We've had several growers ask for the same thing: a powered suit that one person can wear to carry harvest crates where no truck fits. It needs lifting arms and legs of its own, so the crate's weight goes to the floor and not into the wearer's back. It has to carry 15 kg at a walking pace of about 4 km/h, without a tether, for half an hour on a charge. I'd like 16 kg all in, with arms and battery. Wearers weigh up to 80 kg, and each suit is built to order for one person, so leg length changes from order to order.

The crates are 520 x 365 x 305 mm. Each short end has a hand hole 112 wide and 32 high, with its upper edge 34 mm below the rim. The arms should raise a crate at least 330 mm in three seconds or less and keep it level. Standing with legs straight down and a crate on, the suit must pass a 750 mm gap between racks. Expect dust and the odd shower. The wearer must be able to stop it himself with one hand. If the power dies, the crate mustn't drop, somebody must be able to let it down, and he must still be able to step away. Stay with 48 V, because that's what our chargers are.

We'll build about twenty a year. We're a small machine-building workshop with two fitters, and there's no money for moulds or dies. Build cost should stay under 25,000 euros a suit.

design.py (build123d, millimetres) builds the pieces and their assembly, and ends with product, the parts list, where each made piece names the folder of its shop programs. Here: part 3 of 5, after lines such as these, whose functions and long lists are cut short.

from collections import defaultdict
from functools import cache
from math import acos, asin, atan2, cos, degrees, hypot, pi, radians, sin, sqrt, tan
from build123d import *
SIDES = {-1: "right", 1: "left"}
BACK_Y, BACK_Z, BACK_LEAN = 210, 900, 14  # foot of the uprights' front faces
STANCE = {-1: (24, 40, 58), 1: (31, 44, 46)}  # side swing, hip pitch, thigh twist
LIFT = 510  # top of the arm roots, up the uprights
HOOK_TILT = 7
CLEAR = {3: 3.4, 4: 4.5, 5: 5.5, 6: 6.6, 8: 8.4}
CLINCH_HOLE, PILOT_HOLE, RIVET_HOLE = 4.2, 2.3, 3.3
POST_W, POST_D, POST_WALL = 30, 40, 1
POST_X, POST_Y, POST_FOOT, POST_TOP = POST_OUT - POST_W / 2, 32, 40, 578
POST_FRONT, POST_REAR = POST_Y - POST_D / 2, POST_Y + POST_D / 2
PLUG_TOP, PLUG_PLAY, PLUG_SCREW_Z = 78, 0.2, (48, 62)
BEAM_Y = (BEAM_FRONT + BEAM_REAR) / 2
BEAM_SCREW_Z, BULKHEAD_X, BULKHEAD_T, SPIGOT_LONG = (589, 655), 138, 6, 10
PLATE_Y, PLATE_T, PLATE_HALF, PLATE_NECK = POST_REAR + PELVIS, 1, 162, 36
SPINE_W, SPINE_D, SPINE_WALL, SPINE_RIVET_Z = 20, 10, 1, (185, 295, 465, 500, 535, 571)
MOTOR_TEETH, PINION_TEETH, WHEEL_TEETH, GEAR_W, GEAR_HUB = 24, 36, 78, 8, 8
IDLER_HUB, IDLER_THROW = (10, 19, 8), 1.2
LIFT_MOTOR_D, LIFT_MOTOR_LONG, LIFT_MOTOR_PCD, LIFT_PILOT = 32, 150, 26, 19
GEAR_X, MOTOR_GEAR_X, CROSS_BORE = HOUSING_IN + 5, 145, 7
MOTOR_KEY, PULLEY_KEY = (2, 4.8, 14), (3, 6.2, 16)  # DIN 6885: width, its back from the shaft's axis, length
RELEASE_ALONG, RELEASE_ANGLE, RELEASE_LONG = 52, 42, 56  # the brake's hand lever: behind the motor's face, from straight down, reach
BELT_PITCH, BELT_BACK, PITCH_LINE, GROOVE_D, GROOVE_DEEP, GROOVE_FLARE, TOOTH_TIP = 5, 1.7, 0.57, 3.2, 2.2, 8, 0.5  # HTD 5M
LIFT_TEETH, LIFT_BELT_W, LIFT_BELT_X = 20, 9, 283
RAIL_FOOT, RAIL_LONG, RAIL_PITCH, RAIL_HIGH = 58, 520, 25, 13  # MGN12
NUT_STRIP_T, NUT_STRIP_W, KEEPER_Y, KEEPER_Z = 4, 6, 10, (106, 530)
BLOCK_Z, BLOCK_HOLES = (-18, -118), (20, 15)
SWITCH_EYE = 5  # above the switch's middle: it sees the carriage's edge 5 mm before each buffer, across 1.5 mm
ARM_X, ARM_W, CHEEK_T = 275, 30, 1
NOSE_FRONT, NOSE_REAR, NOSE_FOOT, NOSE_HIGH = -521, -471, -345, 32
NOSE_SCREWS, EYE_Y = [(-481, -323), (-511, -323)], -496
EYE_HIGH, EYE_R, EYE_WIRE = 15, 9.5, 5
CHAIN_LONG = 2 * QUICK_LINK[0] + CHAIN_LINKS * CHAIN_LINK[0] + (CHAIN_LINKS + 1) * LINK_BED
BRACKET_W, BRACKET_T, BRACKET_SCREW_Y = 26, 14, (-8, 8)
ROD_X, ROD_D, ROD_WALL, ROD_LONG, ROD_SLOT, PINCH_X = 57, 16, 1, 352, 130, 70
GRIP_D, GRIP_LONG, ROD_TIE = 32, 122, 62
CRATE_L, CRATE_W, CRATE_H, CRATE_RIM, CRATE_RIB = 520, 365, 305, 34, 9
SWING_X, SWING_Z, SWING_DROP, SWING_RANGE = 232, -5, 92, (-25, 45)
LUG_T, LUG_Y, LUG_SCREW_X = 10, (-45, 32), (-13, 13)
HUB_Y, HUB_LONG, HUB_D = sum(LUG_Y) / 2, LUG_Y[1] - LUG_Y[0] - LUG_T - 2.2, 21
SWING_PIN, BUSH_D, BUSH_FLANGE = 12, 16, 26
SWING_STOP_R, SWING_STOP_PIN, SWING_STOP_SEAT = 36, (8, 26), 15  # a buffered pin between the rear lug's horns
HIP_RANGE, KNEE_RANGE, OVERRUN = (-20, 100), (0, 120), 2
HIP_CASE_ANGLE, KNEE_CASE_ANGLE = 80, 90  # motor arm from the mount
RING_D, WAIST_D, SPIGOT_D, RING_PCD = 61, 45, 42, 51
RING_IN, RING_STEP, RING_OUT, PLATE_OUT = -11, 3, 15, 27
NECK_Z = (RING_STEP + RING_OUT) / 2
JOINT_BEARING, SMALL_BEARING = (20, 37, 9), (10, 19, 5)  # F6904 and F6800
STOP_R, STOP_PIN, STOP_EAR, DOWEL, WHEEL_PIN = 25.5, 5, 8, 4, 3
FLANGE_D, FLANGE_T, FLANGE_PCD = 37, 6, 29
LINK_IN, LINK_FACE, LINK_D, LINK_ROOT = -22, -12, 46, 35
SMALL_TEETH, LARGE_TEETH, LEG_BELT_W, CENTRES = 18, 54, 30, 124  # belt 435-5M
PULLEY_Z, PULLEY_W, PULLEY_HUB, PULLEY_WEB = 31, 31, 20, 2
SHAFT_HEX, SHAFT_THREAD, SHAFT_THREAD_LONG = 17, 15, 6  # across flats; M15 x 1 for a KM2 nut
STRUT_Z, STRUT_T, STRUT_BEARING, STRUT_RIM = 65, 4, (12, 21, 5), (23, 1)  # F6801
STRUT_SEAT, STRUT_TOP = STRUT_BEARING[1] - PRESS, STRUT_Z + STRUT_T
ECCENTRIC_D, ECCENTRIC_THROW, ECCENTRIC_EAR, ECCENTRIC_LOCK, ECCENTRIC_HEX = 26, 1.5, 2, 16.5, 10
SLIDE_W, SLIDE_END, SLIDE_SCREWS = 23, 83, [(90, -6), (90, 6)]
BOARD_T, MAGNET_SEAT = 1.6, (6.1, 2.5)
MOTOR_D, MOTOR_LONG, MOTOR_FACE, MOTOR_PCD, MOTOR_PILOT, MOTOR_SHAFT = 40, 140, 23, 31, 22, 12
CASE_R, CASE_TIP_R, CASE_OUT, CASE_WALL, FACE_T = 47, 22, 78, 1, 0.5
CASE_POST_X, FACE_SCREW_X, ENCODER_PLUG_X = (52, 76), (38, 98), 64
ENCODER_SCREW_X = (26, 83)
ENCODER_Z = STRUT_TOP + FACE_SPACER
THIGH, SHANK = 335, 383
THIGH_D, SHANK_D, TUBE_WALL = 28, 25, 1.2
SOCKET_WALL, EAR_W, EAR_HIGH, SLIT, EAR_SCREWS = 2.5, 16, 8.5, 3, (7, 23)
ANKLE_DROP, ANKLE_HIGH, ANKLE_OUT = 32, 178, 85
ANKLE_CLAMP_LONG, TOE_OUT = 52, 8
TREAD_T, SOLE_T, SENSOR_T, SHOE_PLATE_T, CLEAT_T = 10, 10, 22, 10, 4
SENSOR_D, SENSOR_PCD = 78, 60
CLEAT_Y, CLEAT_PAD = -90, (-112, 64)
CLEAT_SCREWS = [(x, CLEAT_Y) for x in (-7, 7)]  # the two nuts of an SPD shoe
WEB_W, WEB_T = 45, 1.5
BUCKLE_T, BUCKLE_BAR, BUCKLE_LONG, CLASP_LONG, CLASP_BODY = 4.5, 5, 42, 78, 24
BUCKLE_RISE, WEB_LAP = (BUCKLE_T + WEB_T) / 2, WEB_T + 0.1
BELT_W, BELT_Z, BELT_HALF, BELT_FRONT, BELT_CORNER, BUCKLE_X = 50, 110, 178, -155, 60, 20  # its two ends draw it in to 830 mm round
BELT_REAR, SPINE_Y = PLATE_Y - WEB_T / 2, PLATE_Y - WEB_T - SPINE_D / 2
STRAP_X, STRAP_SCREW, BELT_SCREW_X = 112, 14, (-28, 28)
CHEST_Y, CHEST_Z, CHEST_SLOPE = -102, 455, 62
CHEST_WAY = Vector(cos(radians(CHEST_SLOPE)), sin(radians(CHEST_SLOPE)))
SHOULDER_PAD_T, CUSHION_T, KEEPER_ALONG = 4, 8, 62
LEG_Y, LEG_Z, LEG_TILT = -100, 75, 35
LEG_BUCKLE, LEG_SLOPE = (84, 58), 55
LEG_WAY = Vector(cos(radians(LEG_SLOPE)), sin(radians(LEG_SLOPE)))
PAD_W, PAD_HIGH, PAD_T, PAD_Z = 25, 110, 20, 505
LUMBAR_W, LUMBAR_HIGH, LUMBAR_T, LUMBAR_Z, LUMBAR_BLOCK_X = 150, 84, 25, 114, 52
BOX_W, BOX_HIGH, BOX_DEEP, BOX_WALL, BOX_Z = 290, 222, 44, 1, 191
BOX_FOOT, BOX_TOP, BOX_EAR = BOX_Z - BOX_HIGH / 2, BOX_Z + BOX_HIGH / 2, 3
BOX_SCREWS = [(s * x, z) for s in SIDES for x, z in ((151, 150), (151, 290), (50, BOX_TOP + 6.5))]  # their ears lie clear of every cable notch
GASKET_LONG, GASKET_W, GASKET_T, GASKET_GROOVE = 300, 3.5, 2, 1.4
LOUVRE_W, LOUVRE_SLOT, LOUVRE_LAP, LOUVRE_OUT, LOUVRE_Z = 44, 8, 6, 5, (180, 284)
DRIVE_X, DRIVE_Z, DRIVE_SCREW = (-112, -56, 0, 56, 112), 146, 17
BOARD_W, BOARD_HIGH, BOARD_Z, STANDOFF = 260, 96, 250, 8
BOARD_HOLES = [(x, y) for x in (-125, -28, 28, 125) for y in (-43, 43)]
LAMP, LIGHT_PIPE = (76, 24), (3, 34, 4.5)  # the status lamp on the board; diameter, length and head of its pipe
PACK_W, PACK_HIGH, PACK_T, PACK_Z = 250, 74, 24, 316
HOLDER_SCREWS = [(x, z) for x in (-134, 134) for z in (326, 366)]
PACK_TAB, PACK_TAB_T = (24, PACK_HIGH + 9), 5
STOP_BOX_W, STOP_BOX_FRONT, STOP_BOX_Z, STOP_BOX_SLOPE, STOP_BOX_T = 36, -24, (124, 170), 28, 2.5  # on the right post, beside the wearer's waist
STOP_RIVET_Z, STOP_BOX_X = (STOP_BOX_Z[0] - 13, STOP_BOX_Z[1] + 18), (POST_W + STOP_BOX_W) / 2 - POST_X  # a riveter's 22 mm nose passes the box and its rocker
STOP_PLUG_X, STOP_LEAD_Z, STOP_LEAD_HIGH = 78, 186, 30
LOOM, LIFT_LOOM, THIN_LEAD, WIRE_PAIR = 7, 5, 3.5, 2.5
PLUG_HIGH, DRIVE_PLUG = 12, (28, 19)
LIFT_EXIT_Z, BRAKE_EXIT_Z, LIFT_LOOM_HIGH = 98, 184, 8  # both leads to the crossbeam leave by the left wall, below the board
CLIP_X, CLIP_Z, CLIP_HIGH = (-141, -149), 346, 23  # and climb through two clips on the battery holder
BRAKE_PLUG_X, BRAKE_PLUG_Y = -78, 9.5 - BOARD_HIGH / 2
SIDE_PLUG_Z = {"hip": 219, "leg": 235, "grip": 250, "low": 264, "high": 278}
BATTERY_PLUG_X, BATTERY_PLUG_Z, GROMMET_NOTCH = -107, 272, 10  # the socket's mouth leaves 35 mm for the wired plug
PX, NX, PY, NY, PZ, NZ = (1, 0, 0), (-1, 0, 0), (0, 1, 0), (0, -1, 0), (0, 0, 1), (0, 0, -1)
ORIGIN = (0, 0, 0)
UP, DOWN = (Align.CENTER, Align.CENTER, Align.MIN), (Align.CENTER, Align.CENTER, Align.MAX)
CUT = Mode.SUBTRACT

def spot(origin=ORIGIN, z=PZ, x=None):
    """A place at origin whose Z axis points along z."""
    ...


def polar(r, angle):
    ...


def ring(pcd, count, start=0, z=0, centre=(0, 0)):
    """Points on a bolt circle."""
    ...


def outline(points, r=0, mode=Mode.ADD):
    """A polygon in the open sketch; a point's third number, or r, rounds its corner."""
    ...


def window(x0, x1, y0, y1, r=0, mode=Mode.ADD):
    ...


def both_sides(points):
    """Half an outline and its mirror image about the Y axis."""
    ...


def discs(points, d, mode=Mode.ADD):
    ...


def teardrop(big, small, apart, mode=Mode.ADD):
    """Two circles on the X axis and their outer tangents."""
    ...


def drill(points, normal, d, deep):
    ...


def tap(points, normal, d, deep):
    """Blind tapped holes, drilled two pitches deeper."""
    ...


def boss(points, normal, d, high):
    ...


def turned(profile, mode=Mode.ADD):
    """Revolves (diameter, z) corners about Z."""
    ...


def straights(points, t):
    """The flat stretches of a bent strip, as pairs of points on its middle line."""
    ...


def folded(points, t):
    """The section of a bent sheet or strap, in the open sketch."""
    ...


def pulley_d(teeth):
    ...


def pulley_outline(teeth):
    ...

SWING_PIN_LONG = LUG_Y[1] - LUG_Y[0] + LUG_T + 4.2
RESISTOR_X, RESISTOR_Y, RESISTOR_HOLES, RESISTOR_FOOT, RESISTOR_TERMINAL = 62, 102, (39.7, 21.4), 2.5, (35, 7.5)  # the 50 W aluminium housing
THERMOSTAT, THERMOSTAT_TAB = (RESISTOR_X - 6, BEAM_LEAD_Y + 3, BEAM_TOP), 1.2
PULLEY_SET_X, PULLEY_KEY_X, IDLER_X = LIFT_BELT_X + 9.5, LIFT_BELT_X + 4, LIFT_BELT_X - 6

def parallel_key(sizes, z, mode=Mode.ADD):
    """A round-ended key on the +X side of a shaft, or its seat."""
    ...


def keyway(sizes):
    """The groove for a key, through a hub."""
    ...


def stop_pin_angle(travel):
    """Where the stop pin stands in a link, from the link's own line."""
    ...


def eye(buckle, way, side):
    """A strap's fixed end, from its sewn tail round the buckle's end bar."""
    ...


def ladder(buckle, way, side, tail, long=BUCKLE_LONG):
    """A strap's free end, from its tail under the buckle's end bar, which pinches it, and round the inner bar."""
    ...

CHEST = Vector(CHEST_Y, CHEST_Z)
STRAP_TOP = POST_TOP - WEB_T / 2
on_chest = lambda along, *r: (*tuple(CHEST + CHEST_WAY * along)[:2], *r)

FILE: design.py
on_leg = lambda along, *r: (*tuple(Vector(LEG_BUCKLE) + LEG_WAY * along)[:2], *r)
belt_end = lambda s: ladder((BUCKLE_X, BELT_FRONT), (s, 0, 0), -s, STRAP_X + WEB_W / 2 - s * BUCKLE_X, CLASP_LONG)
WAIST_BELT = [*belt_end(1), *both_sides([(BELT_HALF, BELT_FRONT, BELT_CORNER), (BELT_HALF, BELT_REAR, 110)]), *belt_end(-1)[::-1]]
CHEST_STRAP = [*ladder(ORIGIN, PX, 1, STRAP_X - WEB_W / 2 - 2, CLASP_LONG), (STRAP_X + WEB_W / 2, 0)]
SHOULDER_STRAP = [*eye(CHEST, CHEST_WAY, 1), on_chest(170, 85), (78, STRAP_TOP, 12), (BEAM_Y + 14, STRAP_TOP)]
LOOP_Y, LOOP_LOW, LOOP_HIGH = BELT_FRONT - WEB_LAP - WEB_T, BELT_Z - (BELT_W + WEB_T) / 2 - 1, BELT_Z + BELT_W / 2 + 4
BELT_LOOP = [(LOOP_Y + WEB_LAP, LOOP_HIGH + 45), (LOOP_Y + WEB_LAP, LOOP_HIGH + 15, 6), (LOOP_Y + 8, LOOP_HIGH, 6), (LOOP_Y + 8, LOOP_LOW, WEB_T), (LOOP_Y, LOOP_LOW, WEB_T)]  # the belt slides in it
BODY_STRAP = [*BELT_LOOP, on_chest((LOOP_Y - CHEST_Y) / CHEST_WAY.X, 100), *ladder(CHEST, -CHEST_WAY, -1, 92)[::-1]]
LEG_HANGER = [(0, BELT_Z + BELT_W / 2), (0, LEG_Z, 6), (52 * sin(radians(LEG_TILT)), LEG_Z - 52 * cos(radians(LEG_TILT)))]
LEG_TAB = [(1, 0), (LEG_BUCKLE[0] - LEG_BUCKLE[1] / tan(radians(LEG_SLOPE)), 0, 36), *eye(LEG_BUCKLE, -LEG_WAY, 1)[::-1]]
LEG_STRAP = [*ladder(LEG_BUCKLE, LEG_WAY, -1, 75), on_leg(92, 50), (70, 212, 50), (-88, 212, 80), (-88, 0, 64), (-1, 0)]


def strap(points, wide=WEB_W):
    with BuildSketch() as section:
        folded(points, WEB_T)
    extrude(section.sketch, wide / 2, both=True)


@cache
def make_waist_belt():
    with BuildPart() as belt:
        strap(WAIST_BELT, BELT_W)
        drill([(x, PLATE_Y, s * STRAP_SCREW) for x in BELT_SCREW_X for s in SIDES], PY, CLEAR[3], WEB_T)
    return belt.part


@cache
def make_shoulder_strap():
    with BuildPart() as web:
        strap(SHOULDER_STRAP)
        drill([(BEAM_Y, POST_TOP, s * STRAP_SCREW) for s in SIDES], PY, CLEAR[3], WEB_T)
    return web.part


@cache
def make_body_strap():
    with BuildPart() as web:
        strap(BODY_STRAP)
    return web.part


@cache
def make_leg_hanger():
    with BuildPart() as web:
        strap(LEG_HANGER)
    return web.part


@cache
def make_leg_tab():
    with BuildPart() as web:
        strap(LEG_TAB)
    return web.part


@cache
def make_leg_strap():
    with BuildPart() as web:
        strap(LEG_STRAP)
    return web.part


@cache
def make_chest_strap():
    with BuildPart() as web:
        strap(CHEST_STRAP)
    return web.part


def shoulder_pad_line(t, side):
    """A pad follows the outside (side 1) or the inside of the shoulder strap's bend."""
    (start, a), (b, end) = straights(SHOULDER_STRAP, WEB_T)[-3:-1]
    out = lambda way: Vector(PZ).cross(way.normalized()) * side * (WEB_T + t) / 2
    first, second = out(a - start), out(end - b)
    top = Vector(*SHOULDER_STRAP[-3][:2]) + (first + second) * first.dot(first) / first.dot(first + second)
    return [tuple(a + first - CHEST_WAY * 8)[:2], (top.X, top.Y, SHOULDER_STRAP[-3][2] + (WEB_T if side > 0 else -t)), tuple(b + second + (end - b).normalized() * 8)[:2]]


SHOULDER_PAD, SHOULDER_CUSHION = shoulder_pad_line(SHOULDER_PAD_T, 1), shoulder_pad_line(CUSHION_T, -1)


@cache
def make_shoulder_pad():
    with BuildPart() as pad:
        with BuildSketch():
            folded(SHOULDER_PAD, SHOULDER_PAD_T)
        extrude(amount=30, both=True)
    return pad.part


@cache
def make_shoulder_cushion():
    with BuildPart() as pad:
        with BuildSketch():
            folded(SHOULDER_CUSHION, CUSHION_T)
        extrude(amount=WEB_W / 2, both=True)
    return pad.part


@cache
def make_strap_clamp():
    with BuildPart() as clamp:
        with BuildSketch():
            RectangleRounded(WEB_W, 14, 3)
            discs([(s * STRAP_SCREW, 0) for s in SIDES], CLEAR[3], CUT)
        extrude(amount=2)
    return clamp.part


@cache
def make_back_pad():
    with BuildPart() as pad:
        with BuildSketch():
            RectangleRounded(PAD_W, PAD_HIGH, 8)
        extrude(amount=PAD_T)
    return pad.part


@cache
def make_lumbar_pad():  # lies across the spine and two blocks, and keeps the wearer off them and the pelvis beam
    with BuildPart() as pad:
        with BuildSketch():
            RectangleRounded(LUMBAR_W, LUMBAR_HIGH, 20)
        extrude(amount=LUMBAR_T)
    return pad.part


@cache
def make_lumbar_block():
    with BuildPart() as block:
        with BuildSketch():
            RectangleRounded(28, BELT_W, 4)
        extrude(amount=SPINE_D)
    return block.part


# ================================================================ electrics

LAMP_WINDOW = (LAMP[0], BOARD_Z + LAMP[1], BOX_DEEP)
BEAM_EXITS = [((-BOX_W / 2, z, LIFT_LOOM_HIGH), NX) for z in (LIFT_EXIT_Z, BRAKE_EXIT_Z)]

LOOM_EXITS = [*[((x, BOX_FOOT, DRIVE_PLUG[1]), NY) for x in DRIVE_X if x], *[((s * BOX_W / 2, SIDE_PLUG_Z["leg"], PLUG_HIGH), (s, 0, 0)) for s in SIDES],
              ((-BOX_W / 2, BATTERY_PLUG_Z, PLUG_HIGH), NX)]


@cache
def make_main_board():
    with BuildPart() as board:
        with BuildSketch():
            Rectangle(BOARD_W, BOARD_HIGH)
            discs(BOARD_HOLES, 3.2, CUT)
            discs([(BRAKE_PLUG_X + s * 2.35, BRAKE_PLUG_Y - 4.32) for s in SIDES], 3, CUT)  # pegs of the Micro-Fit 3.0 socket
        extrude(amount=BOARD_T)
    return board.part


@cache
def make_electronics_cover():  # its top wall is shut, and sealed to the back plate
    with BuildPart() as cover:
        with BuildSketch():
            window(-BOX_W / 2, BOX_W / 2, BOX_FOOT, BOX_TOP, 8)
        extrude(amount=BOX_DEEP)
        with BuildSketch():
            window(-GASKET_LONG / 2 - 2, GASKET_LONG / 2 + 2, BOX_TOP - 12, BOX_TOP + GASKET_W + 1, 1)
            for x, z in BOX_SCREWS:
                window(x - 7, x + 7, z - 6, z + 4.5, 3)
        extrude(amount=BOX_EAR)
        with BuildSketch():
            window(BOX_WALL - BOX_W / 2, BOX_W / 2 - BOX_WALL, BOX_FOOT + BOX_WALL, BOX_TOP - BOX_WALL, 8 - BOX_WALL)
        extrude(amount=BOX_DEEP - BOX_WALL, mode=CUT)
        with BuildSketch():
            window(-GASKET_LONG / 2 - 0.5, GASKET_LONG / 2 + 0.5, BOX_TOP, BOX_TOP + GASKET_W)
        extrude(amount=GASKET_GROOVE, mode=CUT)
        drill([(x, z, BOX_EAR) for x, z in BOX_SCREWS], PZ, CLEAR[3], BOX_EAR)
        boss([LAMP_WINDOW], NZ, 6, 5)
        drill([LAMP_WINDOW], PZ, CLEAR[LIGHT_PIPE[0]], 5)
        notches = [(*way_out, GROMMET_NOTCH) for way_out in LOOM_EXITS + BEAM_EXITS] + [((BOX_W / 2, STOP_LEAD_Z, STOP_LEAD_HIGH), PX, THIN_LEAD + 0.2)]
        notches += [((s * BOX_W / 2, SIDE_PLUG_Z[name], PLUG_HIGH), (s, 0, 0), THIN_LEAD + 0.2) for s in SIDES for name in ("hip", "grip", "low", "high")[:3 + s]]
        for (*where, rise), out, wide in notches:  # each cable lies in a notch of its own
            with BuildSketch(Plane((*where, 0), x_dir=PZ, z_dir=out)):
                SlotCenterToCenter(2 * rise, wide)
            extrude(amount=-BOX_WALL, mode=CUT)
        with BuildSketch(Plane.XZ.offset(-BOX_FOOT)):  # air comes in from below
            with Locations(*[((a + b) / 2 + k * 10, BOX_DEEP / 2) for a, b in zip(DRIVE_X, DRIVE_X[1:]) for k in (-1, 0, 1)]):
                SlotOverall(32, 4, rotation=90)
        extrude(amount=-BOX_WALL, mode=CUT)
        for t, mode in ((BOX_WALL, Mode.ADD), (0, CUT)):  # and leaves by louvres that open downward
            with BuildSketch(*[Plane.YZ.offset(x) for x in DRIVE_X]):
                for z in LOUVRE_Z:
                    outline([(z - LOUVRE_LAP, BOX_DEEP), (z + LOUVRE_SLOT + 2 + 2 * t, BOX_DEEP), (z + 3 + t / 2, BOX_DEEP + LOUVRE_OUT + t), (z - LOUVRE_LAP, BOX_DEEP + LOUVRE_OUT + t)])
            extrude(amount=LOUVRE_W / 2 + t, both=True, mode=mode)
        with Locations(*[(x, z + LOUVRE_SLOT / 2, BOX_DEEP) for x in DRIVE_X for z in LOUVRE_Z]):
            Box(LOUVRE_W, LOUVRE_SLOT, BOX_WALL, align=DOWN, mode=CUT)
    return cover.part


@cache
def make_cover_gasket():  # closed-cell strip, squeezed 30%; it leads water out past the cover's corners
    with BuildPart() as gasket:
        with BuildSketch():
            Rectangle(GASKET_LONG, GASKET_W)
        extrude(amount=GASKET_T)
    return gasket.part


@cache
def make_battery_holder():
    half, deep = PACK_W / 2 + 0.5, PACK_T + 0.5
    with BuildPart() as holder:
        with BuildSketch():
            window(-half - 2, half + 2, PACK_Z - 2, PACK_Z + 60, 2)
            window(half - 10, half + 2, PACK_Z, PACK_Z + PACK_HIGH + 6, 2)  # a pack that is turned round lands on this wall with its socket
        extrude(amount=deep + 2)
        with BuildSketch():
            for x, z in HOLDER_SCREWS:
                window(x - 8, x + 8, z - 7, z + 7, 3)
        extrude(amount=BOX_EAR)
        with BuildSketch():
            window(-half, half, PACK_Z, PACK_Z + 2 * PACK_HIGH)
        extrude(amount=deep, mode=CUT)
        with BuildSketch(Plane.XY.offset(deep)):
            for s in SIDES:
                window(s * 6, s * 118, PACK_Z + 7, PACK_Z + 51, 8)
        extrude(amount=2, mode=CUT)
        with BuildSketch(Plane.YZ):  # its floor is shut over the electronics, and drains at both ends
            window(PACK_Z, PACK_Z + 2.5, 0, 12)
        extrude(amount=half + 2, both=True, mode=CUT)
        with BuildSketch(Plane.XZ.offset(-CLIP_Z)):  # clips for the leads to the crossbeam
            window(CLIP_X[1] - 4, -half - 1, CLIP_HIGH - 6, CLIP_HIGH + 2.5, 1)
            with Locations(*[(x, CLIP_HIGH) for x in CLIP_X]):
                Circle(LIFT_LOOM / 2, mode=CUT)
                Rectangle(LIFT_LOOM - 1, LIFT_LOOM, align=(Align.CENTER, Align.MIN), mode=CUT)
        extrude(amount=3, both=True)
        drill([(x, z, BOX_EAR) for x, z in HOLDER_SCREWS], PZ, CLEAR[3], BOX_EAR)
    return holder.part


STOP_BUTTON = ((STOP_BOX_X, STOP_BOX_FRONT + STOP_BOX_SLOPE / 2, STOP_BOX_Z[1] - STOP_BOX_SLOPE / 2), (0, -1, 1))  # it faces up and forward, toward the right palm
POWER_SWITCH, STOP_BOX_LEAD = (STOP_BOX_X, POST_Y + 5, STOP_BOX_Z[1]), (STOP_BOX_X, POST_REAR, STOP_BOX_Z[0] + 14)


@cache
def make_stop_box():  # the post closes its open side
    (low, high), front, post = STOP_BOX_Z, STOP_BOX_FRONT, STOP_BOX_X - STOP_BOX_W / 2
    side = lambda t, slope: [(POST_REAR - t, low + t), (POST_REAR - t, high - t), (front + slope, high - t), (front + t, high - slope), (front + t, low + t)]
    with BuildPart() as box:
        with BuildSketch(Plane.YZ.offset(post)):
            outline(side(0, STOP_BOX_SLOPE), 4)
        extrude(amount=STOP_BOX_W)
        fillet(box.edges().group_by(Axis.X)[-1], 2)
        with BuildSketch(Plane.YZ.offset(post)):
            outline([(POST_Y + y, z) for y, z in both_sides([(8, STOP_RIVET_Z[0] - 7), (17, low + 4), (17, high - 4), (8, STOP_RIVET_Z[1] + 7)])], 5)
        extrude(amount=STOP_BOX_T)
        with BuildSketch(Plane.YZ.offset(post + 1.5)):
            outline(side(BOX_WALL, STOP_BOX_SLOPE + STOP_BOX_T), 3)
        extrude(amount=STOP_BOX_W - 3, mode=CUT)
        with BuildSketch(Plane.YZ.offset(post)):
            window(POST_FRONT + 2, POST_REAR - 6, low + 6, high - 6, 4)
        extrude(amount=1.5, mode=CUT)
        drill(STOP_BUTTON[:1], STOP_BUTTON[1], 16.3, 2 * STOP_BOX_T)
        drill([(post, POST_Y, z) for z in STOP_RIVET_Z], NX, RIVET_HOLE + 0.5, STOP_BOX_T)
        drill([STOP_BOX_LEAD], PY, GROMMET_NOTCH, BOX_WALL)
        with Locations(POWER_SWITCH):
            Box(19.3, 13, BOX_WALL, align=DOWN, mode=CUT)
    return box.part


# ================================================================ bought parts

def socket(top, across, deep):
    with BuildSketch(Plane.XY.offset(top)) as hexagon:
        RegularPolygon(across / 2, 6, major_radius=False)
    extrude(hexagon.sketch, -deep, mode=CUT)


@cache
def make_cap_screw(d, long):  # ISO 4762
    head, key = {3: (5.5, 2.5), 4: (7, 3), 5: (8.5, 4)}[d]
    with BuildPart() as screw:
        turned([(0, -long), (d, -long), (d, 0), (head, 0), (head, d), (0, d)])
        socket(d, key, 0.55 * d)
    return screw.part


@cache
def make_button_screw(d, long):  # ISO 7380
    with BuildPart() as screw:
        turned([(0, -long), (d, -long), (d, 0), (1.9 * d, 0), (1.75 * d, 0.22 * d), (0.95 * d, 0.55 * d), (0, 0.55 * d)])
        socket(0.55 * d, (d + 1) / 2, 0.35 * d)
    return screw.part


@cache
def make_sunk_screw(d, long):  # ISO 10642
    with BuildPart() as screw:
        turned([(0, -long), (d, -long), (d, -0.62 * d), (2.24 * d, 0), (0, 0)])
        socket(0, (d + 1) / 2, 0.44 * d)
    return screw.part


@cache
def make_tapping_screw(long):
    with BuildPart() as screw:
        turned([(0, -long), (0.6, -long), (2.9, 2.3 - long), (2.9, 0), (5.5, 0), (5.5, 1.4), (3.6, 2.4), (0, 2.4)])
        with Locations((0, 0, 2.4)):
            Box(2.8, 0.6, 1.3, align=DOWN, mode=CUT)
            Box(0.6, 2.8, 1.3, align=DOWN, mode=CUT)
    return screw.part


@cache
def make_blind_rivet(grip):  # ISO 15977, 3.2 mm, as set
    with BuildPart() as rivet:
        turned([(1.8, 1), (4.5, 1), (6.5, 0.3), (6.5, 0), (RIVET_HOLE, 0), (RIVET_HOLE, -grip), (4.4, -grip), (4.4, -grip - 1.5), (3.2, -grip - 2.5), (1.8, -grip - 2.5)])
    return rivet.part


@cache
def make_set_screw():  # ISO 4026 M4 x 4
    with BuildPart() as screw:
        turned([(0, -4), (3.1, -4), (4, -3.5), (4, 0), (0, 0)])
        socket(0, 2, 1.6)
    return screw.part


@cache
def make_thumb_screw():  # DIN 464
    with BuildPart() as screw:
        turned([(0, -8), (3, -8), (3, 0), (6, 0), (6, 5), (12, 5), (12, 7.5), (0, 7.5)])
    return screw.part


@cache
def make_nut(d, across, high, collar=0):
    with BuildPart() as nut:
        with BuildSketch():
            RegularPolygon(across / 2, 6, major_radius=False)
        extrude(amount=high)
        if collar:
            boss([(0, 0, high)], PZ, 0.88 * across, collar)
        drill([ORIGIN], NZ, d, high + collar)
    return nut.part


@cache
def make_sleeve(bore, d, long, flange=0):
    """Washers, spacers, dowels, magnets and plain bushes."""
    with BuildPart() as sleeve:
        turned([(bore, 0), (d, 0), (d, long), (bore, long)])
        if flange:
            turned([(bore, 0), (flange, 0), (flange, 1), (bore, 1)])
    return sleeve.part


@cache
def make_bearing_ring(sizes, land, rim=None):
    """The inner ring with its row of balls or, given its flange, the outer ring with its seals."""
    bore, d, wide = sizes
    track = lambda at: [(at, 0), (at, wide / 2 - 1), (at + 2, wide / 2 - 0.5), (at + 2, wide / 2 + 0.5), (at, wide / 2 + 1), (at, wide)]
    with BuildPart() as race:
        turned([*track(land + 0.1), (d, wide), (d, rim[1]), rim, (rim[0], 0)] if rim else [*track(land), (bore, wide), (bore, 0)])
    return race.part


@cache
def make_clinch_nut():
    with BuildPart() as nut:
        turned([(3, -0.9), (CLINCH_HOLE, -0.9), (CLINCH_HOLE, 0), (6.3, 0), (6.3, 1.5), (3, 1.5)])
    return nut.part


@cache
def make_e_clip(groove, d, thick):  # DIN 6799
    with BuildPart() as clip:
        with BuildSketch():
            Circle(d / 2)
            Circle(groove / 2, mode=CUT)
            window(0, d, -0.42 * groove, 0.42 * groove, mode=CUT)
        extrude(amount=thick)
    return clip.part


@cache
def make_grommet(sheet):
    with BuildPart() as grommet:
        turned([(8, -2), (14, -2), (14, 0), (12, 0), (12, sheet), (13, sheet), (12, sheet + 2), (8, sheet + 2)])
    return grommet.part


@cache
def make_loom_grommet(cable):
    neck, back = GROMMET_NOTCH + 0.3, -BOX_WALL
    with BuildPart() as grommet:
        turned([(cable, back - 2), (14, back - 2), (14, back), (neck, back), (neck, 0), (14, 0), (12, 3), (cable, 3)])
    return grommet.part


@cache
def make_cable_tie(d, lead):
    """A tie round a tube and the lead that lies along its +X side."""
    with BuildPart() as tie:
        with BuildSketch():
            teardrop(d / 2 + 1, lead / 2 + 1, (d + lead) / 2)
            teardrop(d / 2, lead / 2, (d + lead) / 2, CUT)
            window(-d / 2 - 4, -d / 2 - 0.4, -2, 2)
        extrude(amount=1.8, both=True)
    return tie.part


@cache
def make_ankle_tie():
    """A tie round the ankle clamp and the lead that lies along its +X side."""
    half = SHANK_D / 2 + SOCKET_WALL
    with BuildPart() as tie:
        with BuildSketch():
            for t, mode in ((1, Mode.ADD), (0, CUT)):
                h, flat = half + t, 11 + 0.4 * t
                outline([(-h, -flat), (-flat, -h), (flat, -h), (h, -flat), (h + THIN_LEAD + 0.1, 0, THIN_LEAD / 2 + t), (h - 0.2 * t, h, 14 + t), (-h, h, half - 2 + t)], mode=mode)
            window(-half - 4, -half - 0.4, -6, -2)
        extrude(amount=1.8, both=True)
    return tie.part


@cache
def make_junction():
    with BuildPart() as junction:
        turned([(0, -18), (10, -18), (10, -10), (12, -9), (12, 18), (0, 18)])
    return junction.part


@cache
def make_shaft_nut():  # KM2
    with BuildPart() as nut:
        turned([(SHAFT_THREAD, 0), (21, 0), (25, 1.2), (25, 5), (SHAFT_THREAD, 5)])
        with PolarLocations(12.5, 4):
            Box(4, 4, 5, align=UP, mode=CUT)
    return nut.part


@cache
def make_leg_gearmotor():
    with BuildPart() as motor:
        seams = [p for z in (-100, -44) for p in ((MOTOR_D, z - 0.5), (MOTOR_D - 1, z), (MOTOR_D, z + 0.5))]
        turned([(0, -MOTOR_LONG), (MOTOR_D - 3, -MOTOR_LONG), (MOTOR_D, 1.5 - MOTOR_LONG), *seams, (MOTOR_D, 0), (MOTOR_PILOT - 0.04, 0), (MOTOR_PILOT - 0.04, 2), (MOTOR_SHAFT + 0.1, 2), (MOTOR_SHAFT + 0.1, -14), (0, -14)])
        tap(ring(MOTOR_PCD, 4, 45), PZ, 4, 8)
        with Locations((-MOTOR_D / 2, 0, -52)):  # keyed socket for power and encoder
            Box(12, 14, 14)
    return motor.part


@cache
def make_leg_motor_shaft():
    d, shoulder, end = MOTOR_SHAFT, PULLEY_Z - 1 - MOTOR_FACE, STRUT_TOP - MOTOR_FACE
    with BuildPart() as shaft:
        turned([(0, -14), (d, -14), (d, 2.1), (15, 2.1), (15, shoulder), (d, shoulder), (d, end - 0.5), (d - 1, end), (0, end)])
        with Locations((d / 2 - 0.5, 0, shoulder + 1)):  # key DIN 6885, 4 x 4
            Box(4, 4, 32, align=UP)
    return shaft.part


def flanged_pulley(teeth, wide):
    with BuildSketch() as rim:
        pulley_outline(teeth)
    extrude(rim.sketch, wide / 2, both=True)
    for s in SIDES:
        boss([(0, 0, s * wide / 2)], (0, 0, s), round(pulley_d(teeth)) + 4, 1)


@cache
def make_motor_pulley():
    with BuildPart() as pulley:
        flanged_pulley(SMALL_TEETH, PULLEY_W)
        boss([(0, 0, PULLEY_W / 2 + 1)], PZ, 14.5, 1)
        Cylinder(MOTOR_SHAFT / 2, 2 * PULLEY_W, mode=CUT)
        with Locations((MOTOR_SHAFT / 2 - 0.2, 0, 0)):
            Box(4, 4, 2 * PULLEY_W, mode=CUT)
    return pulley.part


@cache
def make_lift_pulley():
    with BuildPart() as pulley:
        flanged_pulley(LIFT_TEETH, LIFT_BELT_W + 1)
        boss([(0, 0, 6)], PZ, 20, 7)
        Cylinder(5, 30, mode=CUT)
        keyway(PULLEY_KEY)
        drill([(0, 10, PULLEY_SET_X - LIFT_BELT_X)], PY, 4, 10)
    return pulley.part


@cache
def make_pulley_key():
    with BuildPart() as key:
        parallel_key(PULLEY_KEY, 0)
    return key.part


@cache
def make_idler():
    with BuildPart() as pulley:
        flanged_pulley(LIFT_TEETH, LIFT_BELT_W + 1)
        turned([(0, -6), (14.1, -6), (14.1, -5), (17.1, -5), (17.1, 1), (14.1, 1), (14.1, 1.7), (IDLER_HUB[1], 1.7), (IDLER_HUB[1], 6), (0, 6)], CUT)
    return pulley.part


@cache
def make_idler_hub():
    bore, _, wide = IDLER_HUB
    with BuildPart() as hub:
        turned([(bore, 0), (14, 0), (14, 1.05), (17, 1.05), (17, wide - 1.05), (14, wide - 1.05), (14, wide), (bore, wide)])
    return hub.part


@cache
def make_belt(large, small, apart, wide):
    with BuildPart() as belt:
        with BuildSketch():
            teardrop(pulley_d(large) / 2 + BELT_BACK, pulley_d(small) / 2 + BELT_BACK, apart)
            teardrop(pulley_d(large) / 2 + 0.02, pulley_d(small) / 2 + 0.02, apart, CUT)
        extrude(amount=wide / 2, both=True)
    return belt.part


@cache
def make_lift_gearmotor():
    with BuildPart() as motor:
        seams = [p for z in (-128, -64, -40) for p in ((LIFT_MOTOR_D, z - 0.5), (LIFT_MOTOR_D - 1, z), (LIFT_MOTOR_D, z + 0.5))]
        turned([(0, -LIFT_MOTOR_LONG), (LIFT_MOTOR_D, -LIFT_MOTOR_LONG), *seams, (LIFT_MOTOR_D, 0), (LIFT_PILOT - 0.04, 0), (LIFT_PILOT - 0.04, 2), (8.1, 2), (8.1, -16), (0, -16)])
        tap(ring(LIFT_MOTOR_PCD, 4, 45), PZ, 3, 6)
        with BuildSketch(Plane.XY.offset(-RELEASE_ALONG).rotated((0, 0, 90 - RELEASE_ANGLE))):  # the brake's release lever; it hangs out behind the wearer's right shoulder
            window(0, RELEASE_LONG, -2.5, 2.5)
            discs([(RELEASE_LONG, 0)], 14)
        extrude(amount=1.5, both=True)
    return motor.part


@cache
def make_lift_motor_shaft():
    gear = MOTOR_GEAR_X - BULKHEAD_X + BULKHEAD_T / 2
    with BuildPart() as shaft:
        turned([(0, -16), (8, -16), (8, 2.1), (11, 2.1), (11, 3), (7.99, 3), (7.99, gear + 17), (0, gear + 17)])
        parallel_key(MOTOR_KEY, gear + GEAR_W)
    return shaft.part


@cache
def make_rail():
    with BuildPart() as rail:
        with BuildSketch(Plane.YZ):
            outline(both_sides([(6, 0), (6, 4.5), (5, 5.5), (6, 6.5), (6, 8)]))
        extrude(amount=RAIL_LONG)
        holes = [(x, 0, 8) for x in range(10, RAIL_LONG, RAIL_PITCH)]
        drill(holes, PZ, 3.5, 8)
        drill(holes, PZ, 6, 4.5)
    return rail.part


@cache
def make_rail_block():
    with BuildPart() as block:
        with BuildSketch(Plane.YZ):
            outline(both_sides([(6.05, 8.3), (6.05, 6.5), (5.05, 5.5), (6.05, 4.5), (6.05, 3), (13.5, 3), (13.5, RAIL_HIGH)]))
        extrude(amount=17.35, both=True)
        drill(BLOCK_TAPS, PZ, 3, 3.5)
    return block.part


BLOCK_TAPS = [(a * BLOCK_HOLES[1] / 2, b * BLOCK_HOLES[0] / 2, RAIL_HIGH) for a in SIDES for b in SIDES]


@cache
def make_end_switch():
    with BuildPart() as switch:
        Box(18, 14, 17, align=UP)
        boss([(-SWITCH_EYE, 7, 13.5)], PY, 6, 0.5)
        tap([(s * 6, 0, 0) for s in SIDES], NZ, 3, 7)
    return switch.part


@cache
def make_eye_bolt():
    with BuildPart() as bolt:
        turned([(0, -11), (6, -11), (6, 0), (14, 0), (14, 2), (7, 5.5), (0, 5.5)])
        with Locations(spot((0, 0, EYE_HIGH), PY, PZ)):
            Torus(EYE_R, EYE_WIRE / 2)
    return bolt.part


@cache
def make_link(long, wide, wire):
    """A link in the XZ plane; it hangs by the origin."""
    with BuildPart() as link:
        with BuildSketch(Plane.XZ):
            with Locations((0, -long / 2)):
                SlotOverall(long + 2 * wire, wide + 2 * wire, rotation=90)
                SlotOverall(long, wide, rotation=90, mode=CUT)
        extrude(amount=wire / 2, both=True)
        fillet([e for e in link.edges() if abs(e.center().Y) > wire / 4], 0.45 * wire)
    return link.part


@cache
def make_grip():
    with BuildPart() as grip:
        ribs = [p for z in (4, 7, 10) for p in ((GRIP_D + 2, z - 0.8), (GRIP_D, z), (GRIP_D + 2, z + 0.8))]
        turned([(ROD_D - 0.5, 0), (GRIP_D, 0), (GRIP_D + 2, 2), *ribs, (GRIP_D + 2, 12), (GRIP_D - 2, 14), (GRIP_D, GRIP_LONG / 2), (GRIP_D - 2, GRIP_LONG - 10), (GRIP_D + 4, GRIP_LONG - 7),
                (GRIP_D + 4, GRIP_LONG - 2), (GRIP_D, GRIP_LONG), (ROD_D - 0.5, GRIP_LONG)])
    return grip.part


@cache
def make_thumb_switch():
    bore = ROD_D - 2 * ROD_WALL + 0.25
    with BuildPart() as switch:
        turned([(0, -26), (bore - 1, -26), (bore, -25), (bore, 0), (20, 0), (19, 2), (12, 2), (11, 5), (0, 5)])
    return switch.part


@cache
def make_force_sensor():
    with BuildPart() as sensor:
        turned([(0, 0), (SENSOR_D, 0), (SENSOR_D, 16), (SENSOR_D - 2, 16), (SENSOR_D - 2, 17), (SENSOR_D, 17), (SENSOR_D, SENSOR_T), (0, SENSOR_T)])
        tap(ring(SENSOR_PCD, 4, 45), NZ, 5, 8)
        tap(ring(SENSOR_PCD, 4, 45, SENSOR_T), PZ, 5, 8)
        boss([(0, SENSOR_D / 2 - 2, 9)], PY, 9, 8)
    return sensor.part


SHOE_ROWS = [(92, 10, 14, 60), (84, 26, 2, 74), (60, 36, 0, 78), (20, 39, 0, 76), (-20, 42, 0, 88), (-60, 47, 0, 76), (-100, 50, 3, 60), (-140, 45, 11, 56), (-172, 32, 20, 54), (-188, 12, 29, 47)]  # y, half width, sole, top


def shoe_section(y, half, low, high, proud=0):
    half, high = half + proud, high + proud
    return outline(both_sides([(half, low, min(6, half / 3)), (half, low + 0.5 * (high - low), 0.4 * (high - low)), (0.55 * half, high, min(0.6 * half, 0.35 * (high - low)))]))


@cache
def make_shoe():
    with BuildPart() as shoe:
        for row in SHOE_ROWS:
            with BuildSketch(Plane.XZ.offset(-row[0])):
                shoe_section(*row)
        loft()
        with BuildSketch(Plane.XY.offset(-4)):  # tread with the cleat's nuts
            outline(both_sides([(38, CLEAT_PAD[0]), (32, CLEAT_PAD[1])]), 8)
        extrude(amount=12)
        for y, half, high in ((-30, 43, 87), (-62, 47, 75), (-94, 50, 62)):  # three hook-and-loop straps
            for dy, dz in ((10, 3), (-10, -4)):
                with BuildSketch(Plane.XZ.offset(-y - dy)):
                    shoe_section(y, half, 14, high + dz, 3)
            loft()
        with BuildSketch(Plane.XY.offset(14)):  # opening for the foot
            with Locations((0, 32)):
                SlotOverall(96, 50, rotation=90)
        extrude(amount=90, mode=CUT)
        tap([(x, y, -4) for x, y in CLEAT_SCREWS], NZ, 5, 6.5)
    return shoe.part


def buckle_frame(wide, start, end, sewn_bar):
    """The cheeks of a buckle, and at its +X end a ladder lock: a bar that the strap goes round, and a thinner one that pinches its tail."""
    with BuildSketch() as cheeks:
        window(start, end, -wide / 2 - 4.5, wide / 2 + 4.5, 3.5)
        Rectangle(2 * end, wide + 1, mode=CUT)
    extrude(cheeks.sketch, BUCKLE_T / 2, both=True)
    with BuildSketch(Plane.XZ) as bars:
        for x in [end - BUCKLE_LONG / 2] + [start + BUCKLE_BAR / 2] * sewn_bar:
            window(x - BUCKLE_BAR / 2, x + BUCKLE_BAR / 2, -BUCKLE_T / 2, BUCKLE_T / 2, WEB_T)
        window(end - BUCKLE_BAR, end, WEB_LAP - BUCKLE_T / 2, BUCKLE_T / 2, 0.8)
    extrude(bars.sketch, wide / 2 + 0.5, both=True)


@cache
def make_buckle():
    with BuildPart() as buckle:
        buckle_frame(WEB_W, -BUCKLE_LONG / 2, BUCKLE_LONG / 2, True)
    return buckle.part


@cache
def make_clasp(wide):
    """The socket half of a side-release buckle; its mouth faces -X."""
    half = CLASP_BODY / 2
    with BuildPart() as clasp:
        buckle_frame(wide, -half, CLASP_LONG / 2, False)
        Box(CLASP_BODY, wide + 1, BUCKLE_T)
        with BuildSketch():
            window(-half, half - 1, -wide / 2, wide / 2)
        extrude(amount=BUCKLE_T / 2 - 0.9, both=True, mode=CUT)
        with Locations(*[(3, s * (wide / 2 + 2), 0) for s in SIDES]):
            Box(12, 10, BUCKLE_T, mode=CUT)
    return clasp.part


@cache
def make_clasp_tongue(wide):
    half = CLASP_BODY / 2
    with BuildPart() as tongue:
        buckle_frame(wide, half, CLASP_LONG / 2, False)
        with BuildSketch():
            window(half, half + 1.8, -wide / 2 - 1, wide / 2 + 1)
            for s in SIDES:
                outline([(x, s * (wide / 2 - 0.2 + y)) for x, y in ((half, 0), (2.9, 0), (2.9, 2), (-8, 0), (-8, -1.5), (half, -1.5))])
        extrude(amount=BUCKLE_T / 2 - 1, both=True)
    return tongue.part


@cache
def make_keeper(wide, layers):
    """An elastic loop round a strap."""
    with BuildPart() as keeper:
        with BuildSketch(Plane.YZ):
            for t, mode in ((1, Mode.ADD), (0, CUT)):
                window(-wide / 2 - t, wide / 2 + t, -WEB_T / 2 - t, (layers - 1) * WEB_LAP + WEB_T / 2 + t, t, mode)
        extrude(amount=9, both=True)
    return keeper.part


@cache
def make_servo_drive():
    with BuildPart() as drive:
        Box(44, 56, 14, align=UP)
        with Locations(*[(0, s * 24, 14) for s in SIDES]):  # keyed sockets: supply and bus above, motor and feedback below
            Box(36, 8, 10, align=UP)
        tap([(s * DRIVE_SCREW, 0, 0) for s in SIDES], NZ, 3, 7)
    return drive.part


@cache
def make_brake_resistor():
    feet, (reach, high) = [(s * RESISTOR_HOLES[0] / 2, s * RESISTOR_HOLES[1] / 2) for s in SIDES], RESISTOR_TERMINAL
    with BuildPart() as resistor:
        with BuildSketch(Plane.YZ):
            outline(both_sides([(7.5, 0), (7.5, 2 * high, 4)]))
        extrude(amount=25, both=True)
        with BuildSketch():
            with Locations(*feet):
                Rectangle(10, 8)
            discs(feet, RIVET_HOLE, CUT)
        extrude(amount=RESISTOR_FOOT)
        boss([(-reach, 0, high)], PX, 2.5, 2 * reach)
    return resistor.part


@cache
def make_thermostat():  # TO-220
    with BuildPart() as thermostat:
        with BuildSketch():
            window(-3, 12, -5, 5)
            Circle(RIVET_HOLE / 2, mode=CUT)
        extrude(amount=THERMOSTAT_TAB)
        with Locations((8, 0, 0)):
            Box(8, 10, 4.5, align=UP)
        boss([(12, s * 2.5, 3) for s in SIDES], PX, 1, 6)
    return thermostat.part


@cache
def make_battery():
    with BuildPart() as pack:
        with BuildSketch():
            window(-PACK_W / 2, PACK_W / 2, 0, PACK_HIGH, 4)
        extrude(amount=PACK_T)
        with Locations((-PACK_W / 2 - 4, PACK_HIGH - 8, PACK_T / 2)):  # XT60 socket
            Box(8, 8, 16)
        with BuildSketch():  # fixing tab of the case, outside the cells
            with Locations(PACK_TAB):
                RectangleRounded(16, 20, 1)
                Circle(CLEAR[3] / 2, mode=CUT)
        extrude(amount=PACK_TAB_T)
    return pack.part


@cache
def make_stop_button():
    with BuildPart() as button:
        turned([(0, -20), (16, -20), (16, 0), (22, 0), (22, 3), (14, 3), (14, 11), (29, 11), (29, 17), (22, 20), (0, 20)])
    return button.part


@cache
def make_power_switch():
    with BuildPart() as switch:
        Box(21, 15, 2, align=UP)
        Box(19, 12.7, 11, align=DOWN)
        Box(7.8, 4.8, 17.1, align=DOWN)
        with BuildSketch(Plane.XZ):
            outline([(-8.3, 2), (8.3, 2), (8.3, 5.1), (-8.3, 3.1)])
            outline(both_sides([(9.5, -6), (10.1, -BOX_WALL)]))  # its barbs
        extrude(amount=5, both=True)
    return switch.part


def crate_wall(long, panels, middle):
    """A lattice wall with its hand hole and outer ribs; Z points out of the crate."""
    rows, top = (44, 122, 196, CRATE_H - CRATE_RIM), CRATE_H - CRATE_RIM
    fields = [(s * a, s * b, z0, z1) for s in SIDES for a, b in panels for z0, z1 in zip(rows, rows[1:])] + [(0, s * middle, rows[0], 168) for s in SIDES]
    holes = []
    for x0, x1, z0, z1 in fields:
        across, up = (x1 - x0 - (8 if x1 > x0 else -8)) / 6, (z1 - z0 - 6) / (count := 2 * round((z1 - z0) / 26))
        for i in range(7):
            for j in range(i % 2, count + 1, 2):
                x, z = x0 + (4 if x1 > x0 else -4) + i * across, z0 + 3 + j * up
                tips = [(x + 0.76 * across * (i < 6), z), (x, z + 0.76 * up * (j < count)), (x - 0.76 * across * (i > 0), z), (x, z - 0.76 * up * (j > 0))]
                holes.append(Wire.make_polygon(list(dict.fromkeys(tips))))
    with BuildPart() as wall:
        with BuildSketch():
            for z in (rows[0], top + 1.5, CRATE_H - 1.5):
                window(-long / 2, long / 2, z - 1.5, z + 1.5)
            for z in (168, top - 34):
                window(-middle, middle, z - 1.5, z + 1.5)
            for s in SIDES:
                for x in (middle + 1.5, long / 2 - 1.5):
                    window(s * x - 1.5, s * x + 1.5, rows[0], CRATE_H)
                for z in rows[1:3]:
                    window(s * middle, s * long / 2, z - 1.5, z + 1.5)
                outline([(s * (long / 2 - x), z) for x, z in ((0, 10), (24, 10), (40, rows[0]), (37, rows[0]), (22, 13), (3, 13), (3, rows[0]), (0, rows[0]))])
        extrude(amount=CRATE_RIB)
        hand = Wire.make_polygon([(3 - middle, top - 32), (middle - 3, top - 32), (middle - 3, top), (3 - middle, top)])
        skin = Face(Wire.make_polygon([(-long / 2, 0), (long / 2, 0), (long / 2, CRATE_H), (-long / 2, CRATE_H)]), [hand, *holes])
        extrude(skin, 2, dir=NZ)
    return wall.part


@cache
def make_crate():
    r = 50
    with BuildPart() as crate:
        with BuildSketch():
            RectangleRounded(CRATE_L - 2 * CRATE_RIB, CRATE_W - 2 * CRATE_RIB, r - CRATE_RIB)
            RectangleRounded(CRATE_L - 2 * CRATE_RIB - 4, CRATE_W - 2 * CRATE_RIB - 4, r - CRATE_RIB - 2, mode=CUT)
        extrude(amount=CRATE_H)
        for z in (10, 120.5, 194.5, CRATE_H - CRATE_RIM, CRATE_H - 3):  # ribs round the corner posts
            with BuildSketch(Plane.XY.offset(z)):
                RectangleRounded(CRATE_L, CRATE_W, r)
                RectangleRounded(CRATE_L - 2 * CRATE_RIB - 2, CRATE_W - 2 * CRATE_RIB - 2, r - CRATE_RIB - 1, mode=CUT)
            extrude(amount=3)
        Box(CRATE_L - 2 * r, 2 * CRATE_W, CRATE_H, align=UP, mode=CUT)
        Box(2 * CRATE_L, CRATE_W - 2 * r, CRATE_H, align=UP, mode=CUT)
        with BuildSketch():
            RectangleRounded(CRATE_L - 2 * CRATE_RIB, CRATE_W - 2 * CRATE_RIB, r - CRATE_RIB)
        extrude(amount=2.5)
        side, end = crate_wall(CRATE_L - 2 * r, [(70, 138), (138, 207)], 67), crate_wall(CRATE_W - 2 * r, [(62, 126)], 59)
        add([spot((0, s * (CRATE_W / 2 - CRATE_RIB), 0), (0, s, 0), (-s, 0, 0)) * side for s in SIDES] + [spot((s * (CRATE_L / 2 - CRATE_RIB), 0, 0), (s, 0, 0), (0, s, 0)) * end for s in SIDES], clean=False)
    return crate.part


# ================================================================ where the links stand

BACK = Pos(0, BACK_Y, BACK_Z) * Rot(BACK_LEAN, 0, 0)
PANEL = BACK * spot((0, PLATE_Y + PLATE_T, 0), PY, NX)
FLIP = Rot(180, 0, 0)


def point(place, p=ORIGIN):
    return [round(v, 4) for v in (place * Pos(*p)).position]


def way(place, d=PZ):
    return [round(v, 7) for v in (place * Pos(*d)).position - place.position]


def flank(x, z=0):
    """For flat pieces that stand in a fore-and-aft plane of the back frame."""
    return BACK * spot((x, 0, z), PX, PY)


def outboard(s, x, y, z):
    """A place on the back frame whose Z points out to that side, and whose X points rearward."""
    return BACK * spot((s * x, y, z), (s, 0, 0), PY)


@cache
def leg(s):
    """The links of a leg. Knee and ankle follow from the stance: the sole lies flat on the floor."""
    swing, pitch, twist = STANCE[s]
    hub = BACK * Pos(s * SWING_X, HUB_Y, SWING_Z) * Rot(0, -s * swing, 0)
    hip = hub * Pos(-s * NECK_Z, 0, -SWING_DROP)
    upper = hip * Rot(-pitch, 0, 0)
    thigh = upper * Rot(0, 0, s * twist)
    low, high = 45, 110
    for _ in range(30):
        bend = (low + high) / 2
        shank = thigh * Pos(0, 0, -THIGH) * Rot(bend, 0, 0)
        fork = shank * Pos(0, 0, -SHANK) * Rot(0, 0, s * TOE_OUT)
        roll = degrees(atan2(way(fork, PX)[2], way(fork)[2]))
        ankle = fork * Rot(0, roll, 0) * Pos(0, 0, -ANKLE_DROP)
        low, high = (bend, high) if ankle.position.Z < ANKLE_HIGH else (low, bend)
    lean = degrees(atan2(way(ankle, PY)[2], way(ankle)[2]))
    foot = ankle * Rot(-lean, 0, 0) * Pos(-s * ANKLE_OUT, 0, -ANKLE_HIGH)
    return dict(hub=hub, hip=hip, upper=upper, thigh=thigh, knee=thigh * Pos(0, 0, -THIGH), shank=shank, fork=fork, ankle=ankle, foot=foot, bend=bend, roll=roll, lean=lean)


def arm_eye(s):
    return BACK * spot((s * ARM_X, EYE_Y, LIFT + NOSE_FOOT), NZ, PY)


def chain_top(s):
    return Pos(*point(arm_eye(s), (0, 0, EYE_HIGH))) * Pos(0, 0, EYE_WIRE / 2 - EYE_R + 0.05)


def hook(s):
    return chain_top(s) * Pos(0, 0, EYE_WIRE / 2 - EYE_R + 0.05 - CHAIN_LONG) * Rot(0, 0, 90 + 90 * s) * Rot(0, HOOK_TILT, 0) * Pos(0, 0, -EYE_HIGH)


def rod_place(s):
    return hook(s) * Pos(ROD_X, 0, -BRACKET_T) * Rot(0, 0, -90 * s)


def case_place(s, joint):
    """The motor plate of a hip or knee drive."""
    link, angle = ("hip", 90 - HIP_CASE_ANGLE) if joint == "hip" else ("shank", 270 - KNEE_CASE_ANGLE)
    return leg(s)[link] * spot(ORIGIN, (s, 0, 0), (0, *polar(1, angle)))


# ================================================================ the build, step by step

PLACES, BODIES, JOINS, STEPS, KEY = defaultdict(list), defaultdict(list, frame=[]), [], [[]], {}


def put(piece, places, body="frame", come=None, travel=40, join=None, **how):
    """One step of the build: copies of a piece, which come in along their own Z unless told otherwise."""
    places = places if isinstance(places, list) else [places]
    names = [f"{piece}-{len(PLACES[piece]) + k + 1}" for k in range(len(places))]
    PLACES[piece] += places
    BODIES[body] += names
    STEPS[-1].append({"put": names, **(how or ({"from": come or way(places[0]), "travel": travel} if STEPS[-1] else {}))})
    if join:
        JOINS.extend([name, *join] for name in names)
    return names[0]


def put_with(piece, place, body, join=None):
    """The other part of the bought unit that has just been put."""
    name = put(piece, place, body, join=join)
    together = STEPS[-1].pop()["put"]
    STEPS[-1][-1]["put"] += together
    return name


def aside():
    """What follows is built aside, until bring() fits it."""
    STEPS.append([])

def bring(name, come=None, travel=60, **how):
    steps = STEPS.pop()
    STEPS[0].append({"group": name, "steps": steps})
    first = not any("put" in step for step in STEPS[-1])
    STEPS[-1].append({"put": ["@" + name], **({} if first else how or {"from": come, "travel": travel})})


def at(base, points, normal=PZ):
    return [base * spot(p, normal) for p in points]


def ball_bearing(name, place, fixed, turning, housing, come):
    put(f"{name} outer ring", place, fixed, come, 70, join=(housing, "press"))
    return put_with(f"{name} inner ring", place, turning)


def build_drive(s, joint):
    """A hip or knee drive with the thigh link that it turns."""
    side, links = SIDES[s], leg(s)
    out, up = (s, 0, 0), 1 if joint == "hip" else -1
    fixed, turning = (f"{side} hip", f"{side} upper thigh") if joint == "hip" else (f"{side} shank", f"{side} thigh")
    rotor = f"{side} {joint} motor"
    mount = links["hip" if joint == "hip" else "shank"] * spot(ORIGIN, out, (0, 0, up))
    link = links["upper" if joint == "hip" else "knee"] * spot(ORIGIN, out, (0, 0, -up))
    case = case_place(s, joint)
    motor, inward = case * Pos(CENTRES, 0, 0), way(mount, NZ)
    housing = KEY[s, joint, "housing"] = put(f"{joint.title()} housing", mount, fixed)
    ball_bearing("Joint bearing", mount * Pos(0, 0, RING_IN), fixed, turning, housing, inward)
    shaft = put("Joint shaft", link, turning, inward, 80)
    put("Bearing spacer", link * Pos(0, 0, RING_IN + JOINT_BEARING[2]), turning, travel=70)
    ball_bearing("Joint bearing", mount * Pos(0, 0, PLATE_OUT) * FLIP, fixed, turning, housing, way(mount))
    aside()
    arm = put(f"{joint.title()} link", link, turning)
    pin = polar(STOP_R, s * stop_pin_angle(HIP_RANGE if joint == "hip" else KNEE_RANGE))
    KEY[s, joint, "pin"] = put("Stop pin", link * Pos(*pin, LINK_IN), turning, join=(arm, "press"))
    bring(f"{side} {joint} link", inward, 45)
    put("Cap screw M4x10", at(link, ring(FLANGE_PCD, 6, 30, LINK_IN), NZ), turning)
    put("Motor plate", case, fixed, travel=50)
    put("Cap screw M4x12", at(case, ring(RING_PCD, 6, 30, PLATE_OUT - 6.5)), fixed)
    aside()
    put("Motor slide", motor, fixed)
    flange = motor * Pos(0, 0, MOTOR_FACE)
    KEY[s, joint, "motor"] = [put(f"{joint.title()} gearmotor", flange, fixed, inward, 60), put_with(f"{joint.title()} motor shaft", flange, rotor)]
    put("Button screw M4x10", at(motor, ring(MOTOR_PCD, 4, 45, PLATE_OUT)), fixed)
    bring(rotor, way(case, PX), 30)
    put("Button screw M5x12", at(case, [(x, y, PLATE_OUT) for x, y in SLIDE_SCREWS]), fixed)
    aside()
    floor = put("Case floor", case, fixed)
    put("Lead grommet", case * Pos(ENCODER_PLUG_X, 0, PLATE_OUT) * FLIP, fixed, way(case), 10, join=(floor, "snap"))
    bring(f"{side} {joint} case floor", way(case))
    put("Case pillar", at(case, [(x, 0, PLATE_OUT + CASE_WALL) for x in CASE_POST_X]), fixed, travel=60)
    put("Pulley spacer", link * Pos(0, 0, PLATE_OUT), turning, travel=60)
    large = put("Joint pulley", link * Pos(0, 0, PULLEY_Z), turning, travel=50, join=(shaft, "press"))
    put("Shaft nut", link * Pos(0, 0, PULLEY_Z + PULLEY_HUB), turning)
    aside()  # the endless belt is laid round the loose motor pulley; both then slide on together, the belt over the flangeless joint pulley
    small = put("Motor pulley", motor * Pos(0, 0, PULLEY_Z + PULLEY_W / 2), rotor)
    belt = put("Leg belt", case * Pos(0, 0, PULLEY_Z + PULLEY_W / 2), fixed, in_place="wound")
    bring(f"{side} {joint} belt", way(case), 50)
    KEY[s, joint, "belt"] = {"between": [small, large], "belt": belt}
    aside()
    strut = put("Belt strut", case, fixed)
    bush = put("Belt eccentric", ear := motor * Pos(0, ECCENTRIC_THROW, STRUT_TOP), fixed)
    put("Button screw M3x6", ear * Pos(-ECCENTRIC_LOCK, 0, ECCENTRIC_EAR), fixed)
    for axis, body, bore in ((case, turning, strut), (motor, rotor, bush)):
        ball_bearing("Strut bearing", axis * Pos(0, 0, STRUT_Z - STRUT_RIM[1]), fixed, body, bore, inward)
    bring(f"{side} {joint} strut", way(case), 30)
    put("Button screw M3x10", at(case, [(x, 0, STRUT_TOP) for x in CASE_POST_X]), fixed)
    put("Encoder magnet", link * Pos(0, 0, STRUT_TOP - MAGNET_SEAT[1]), turning, join=(shaft, "glue"))
    put("Face spacer", at(case, [(x, 0, STRUT_TOP) for x in ENCODER_SCREW_X]), fixed)
    put("Encoder board", case * Pos(0, 0, ENCODER_Z + BOARD_T) * FLIP, fixed, way(case))
    put("Button screw M3x10", at(case, [(x, 0, ENCODER_Z + BOARD_T) for x in ENCODER_SCREW_X]), fixed)
    aside()
    shell = put("Belt case", case, fixed, join=(floor, "snap"))
    put("Case face", case * Pos(0, 0, CASE_OUT - FACE_T), fixed, join=(shell, "glue"))
    bring(f"{side} {joint} case", way(case))
    put("Button screw M3x14", at(case, [(x, 0, CASE_OUT) for x in FACE_SCREW_X]), fixed)
    return housing, arm


def build_hip(s):
    """The hip drive in its side swing, under the bracket and post."""
    side, links = SIDES[s], leg(s)
    body, hub = f"{side} hip", links["hub"]
    housing, KEY[s, "hip link"] = build_drive(s, "hip")
    stop = hub * spot((0, HUB_LONG / 2 - SWING_STOP_SEAT, -SWING_STOP_R), PY)
    pin = put("Swing stop pin", stop, body, join=(housing, "press"))
    KEY[s, "swing buffer"] = put("Buffer", stop * Pos(0, 0, SWING_STOP_PIN[1] - LUG_T), body, join=(pin, "press"))
    for name, y, k in (("Front lug", LUG_Y[0], -1), ("Rear lug", LUG_Y[1], 1)):
        axis = BACK * spot((s * SWING_X, y, SWING_Z), (0, k, 0))
        put("Thrust washer", axis * Pos(0, 0, -LUG_T / 2 - 1))
        aside()
        lug = KEY[s, name] = put(name, BACK * spot((s * SWING_X, y, SWING_Z), *((NY, PX) if k < 0 else ((0, -s, 0), (s, 0, 0)))))
        put("Swing bush", axis * Pos(0, 0, LUG_T / 2), join=(lug, "press"))
        bring(f"{side} {name.lower()}", way(axis), 25)
    head = hub * spot((0, LUG_Y[0] - LUG_T / 2 - 2.1 - HUB_Y, 0), NY, PX)
    put("Swing pin", head, body, travel=100)
    put("Swing clip", head * Pos(0, 0, -SWING_PIN_LONG - 1.2) * Rot(0, 0, 90 - 90 * s), body, way(hub, (-s, 0, 0)))
    put("Set screw", hub * spot((-s * (SWING_PIN / 2 + 3.975), 0, 0), (-s, 0, 0)), body)
    put(f"{side.title()} hip bracket", BACK)
    put("Cap screw M5x25", at(BACK, [(s * (SWING_X + x), y, POST_FOOT) for x in LUG_SCREW_X for y in LUG_Y]), travel=70)
    post = BACK * Pos(s * POST_X, POST_Y, 0) * Rot(0, 0, 90 - 90 * s)
    aside()
    KEY[s, "post"] = put("Post", post)
    put("Nut strip", post * spot((POST_W / 2 - POST_WALL, 0, 0), PX, PY), come=way(post), travel=490)
    put("Button screw M3x5", at(post, [(POST_W / 2, KEEPER_Y, z) for z in KEEPER_Z], PX))
    bring(f"{side} post", way(post), 50)
    put("Button screw M4x8", at(BACK, [(s * POST_X, POST_FRONT, z) for z in PLUG_SCREW_Z], NY))
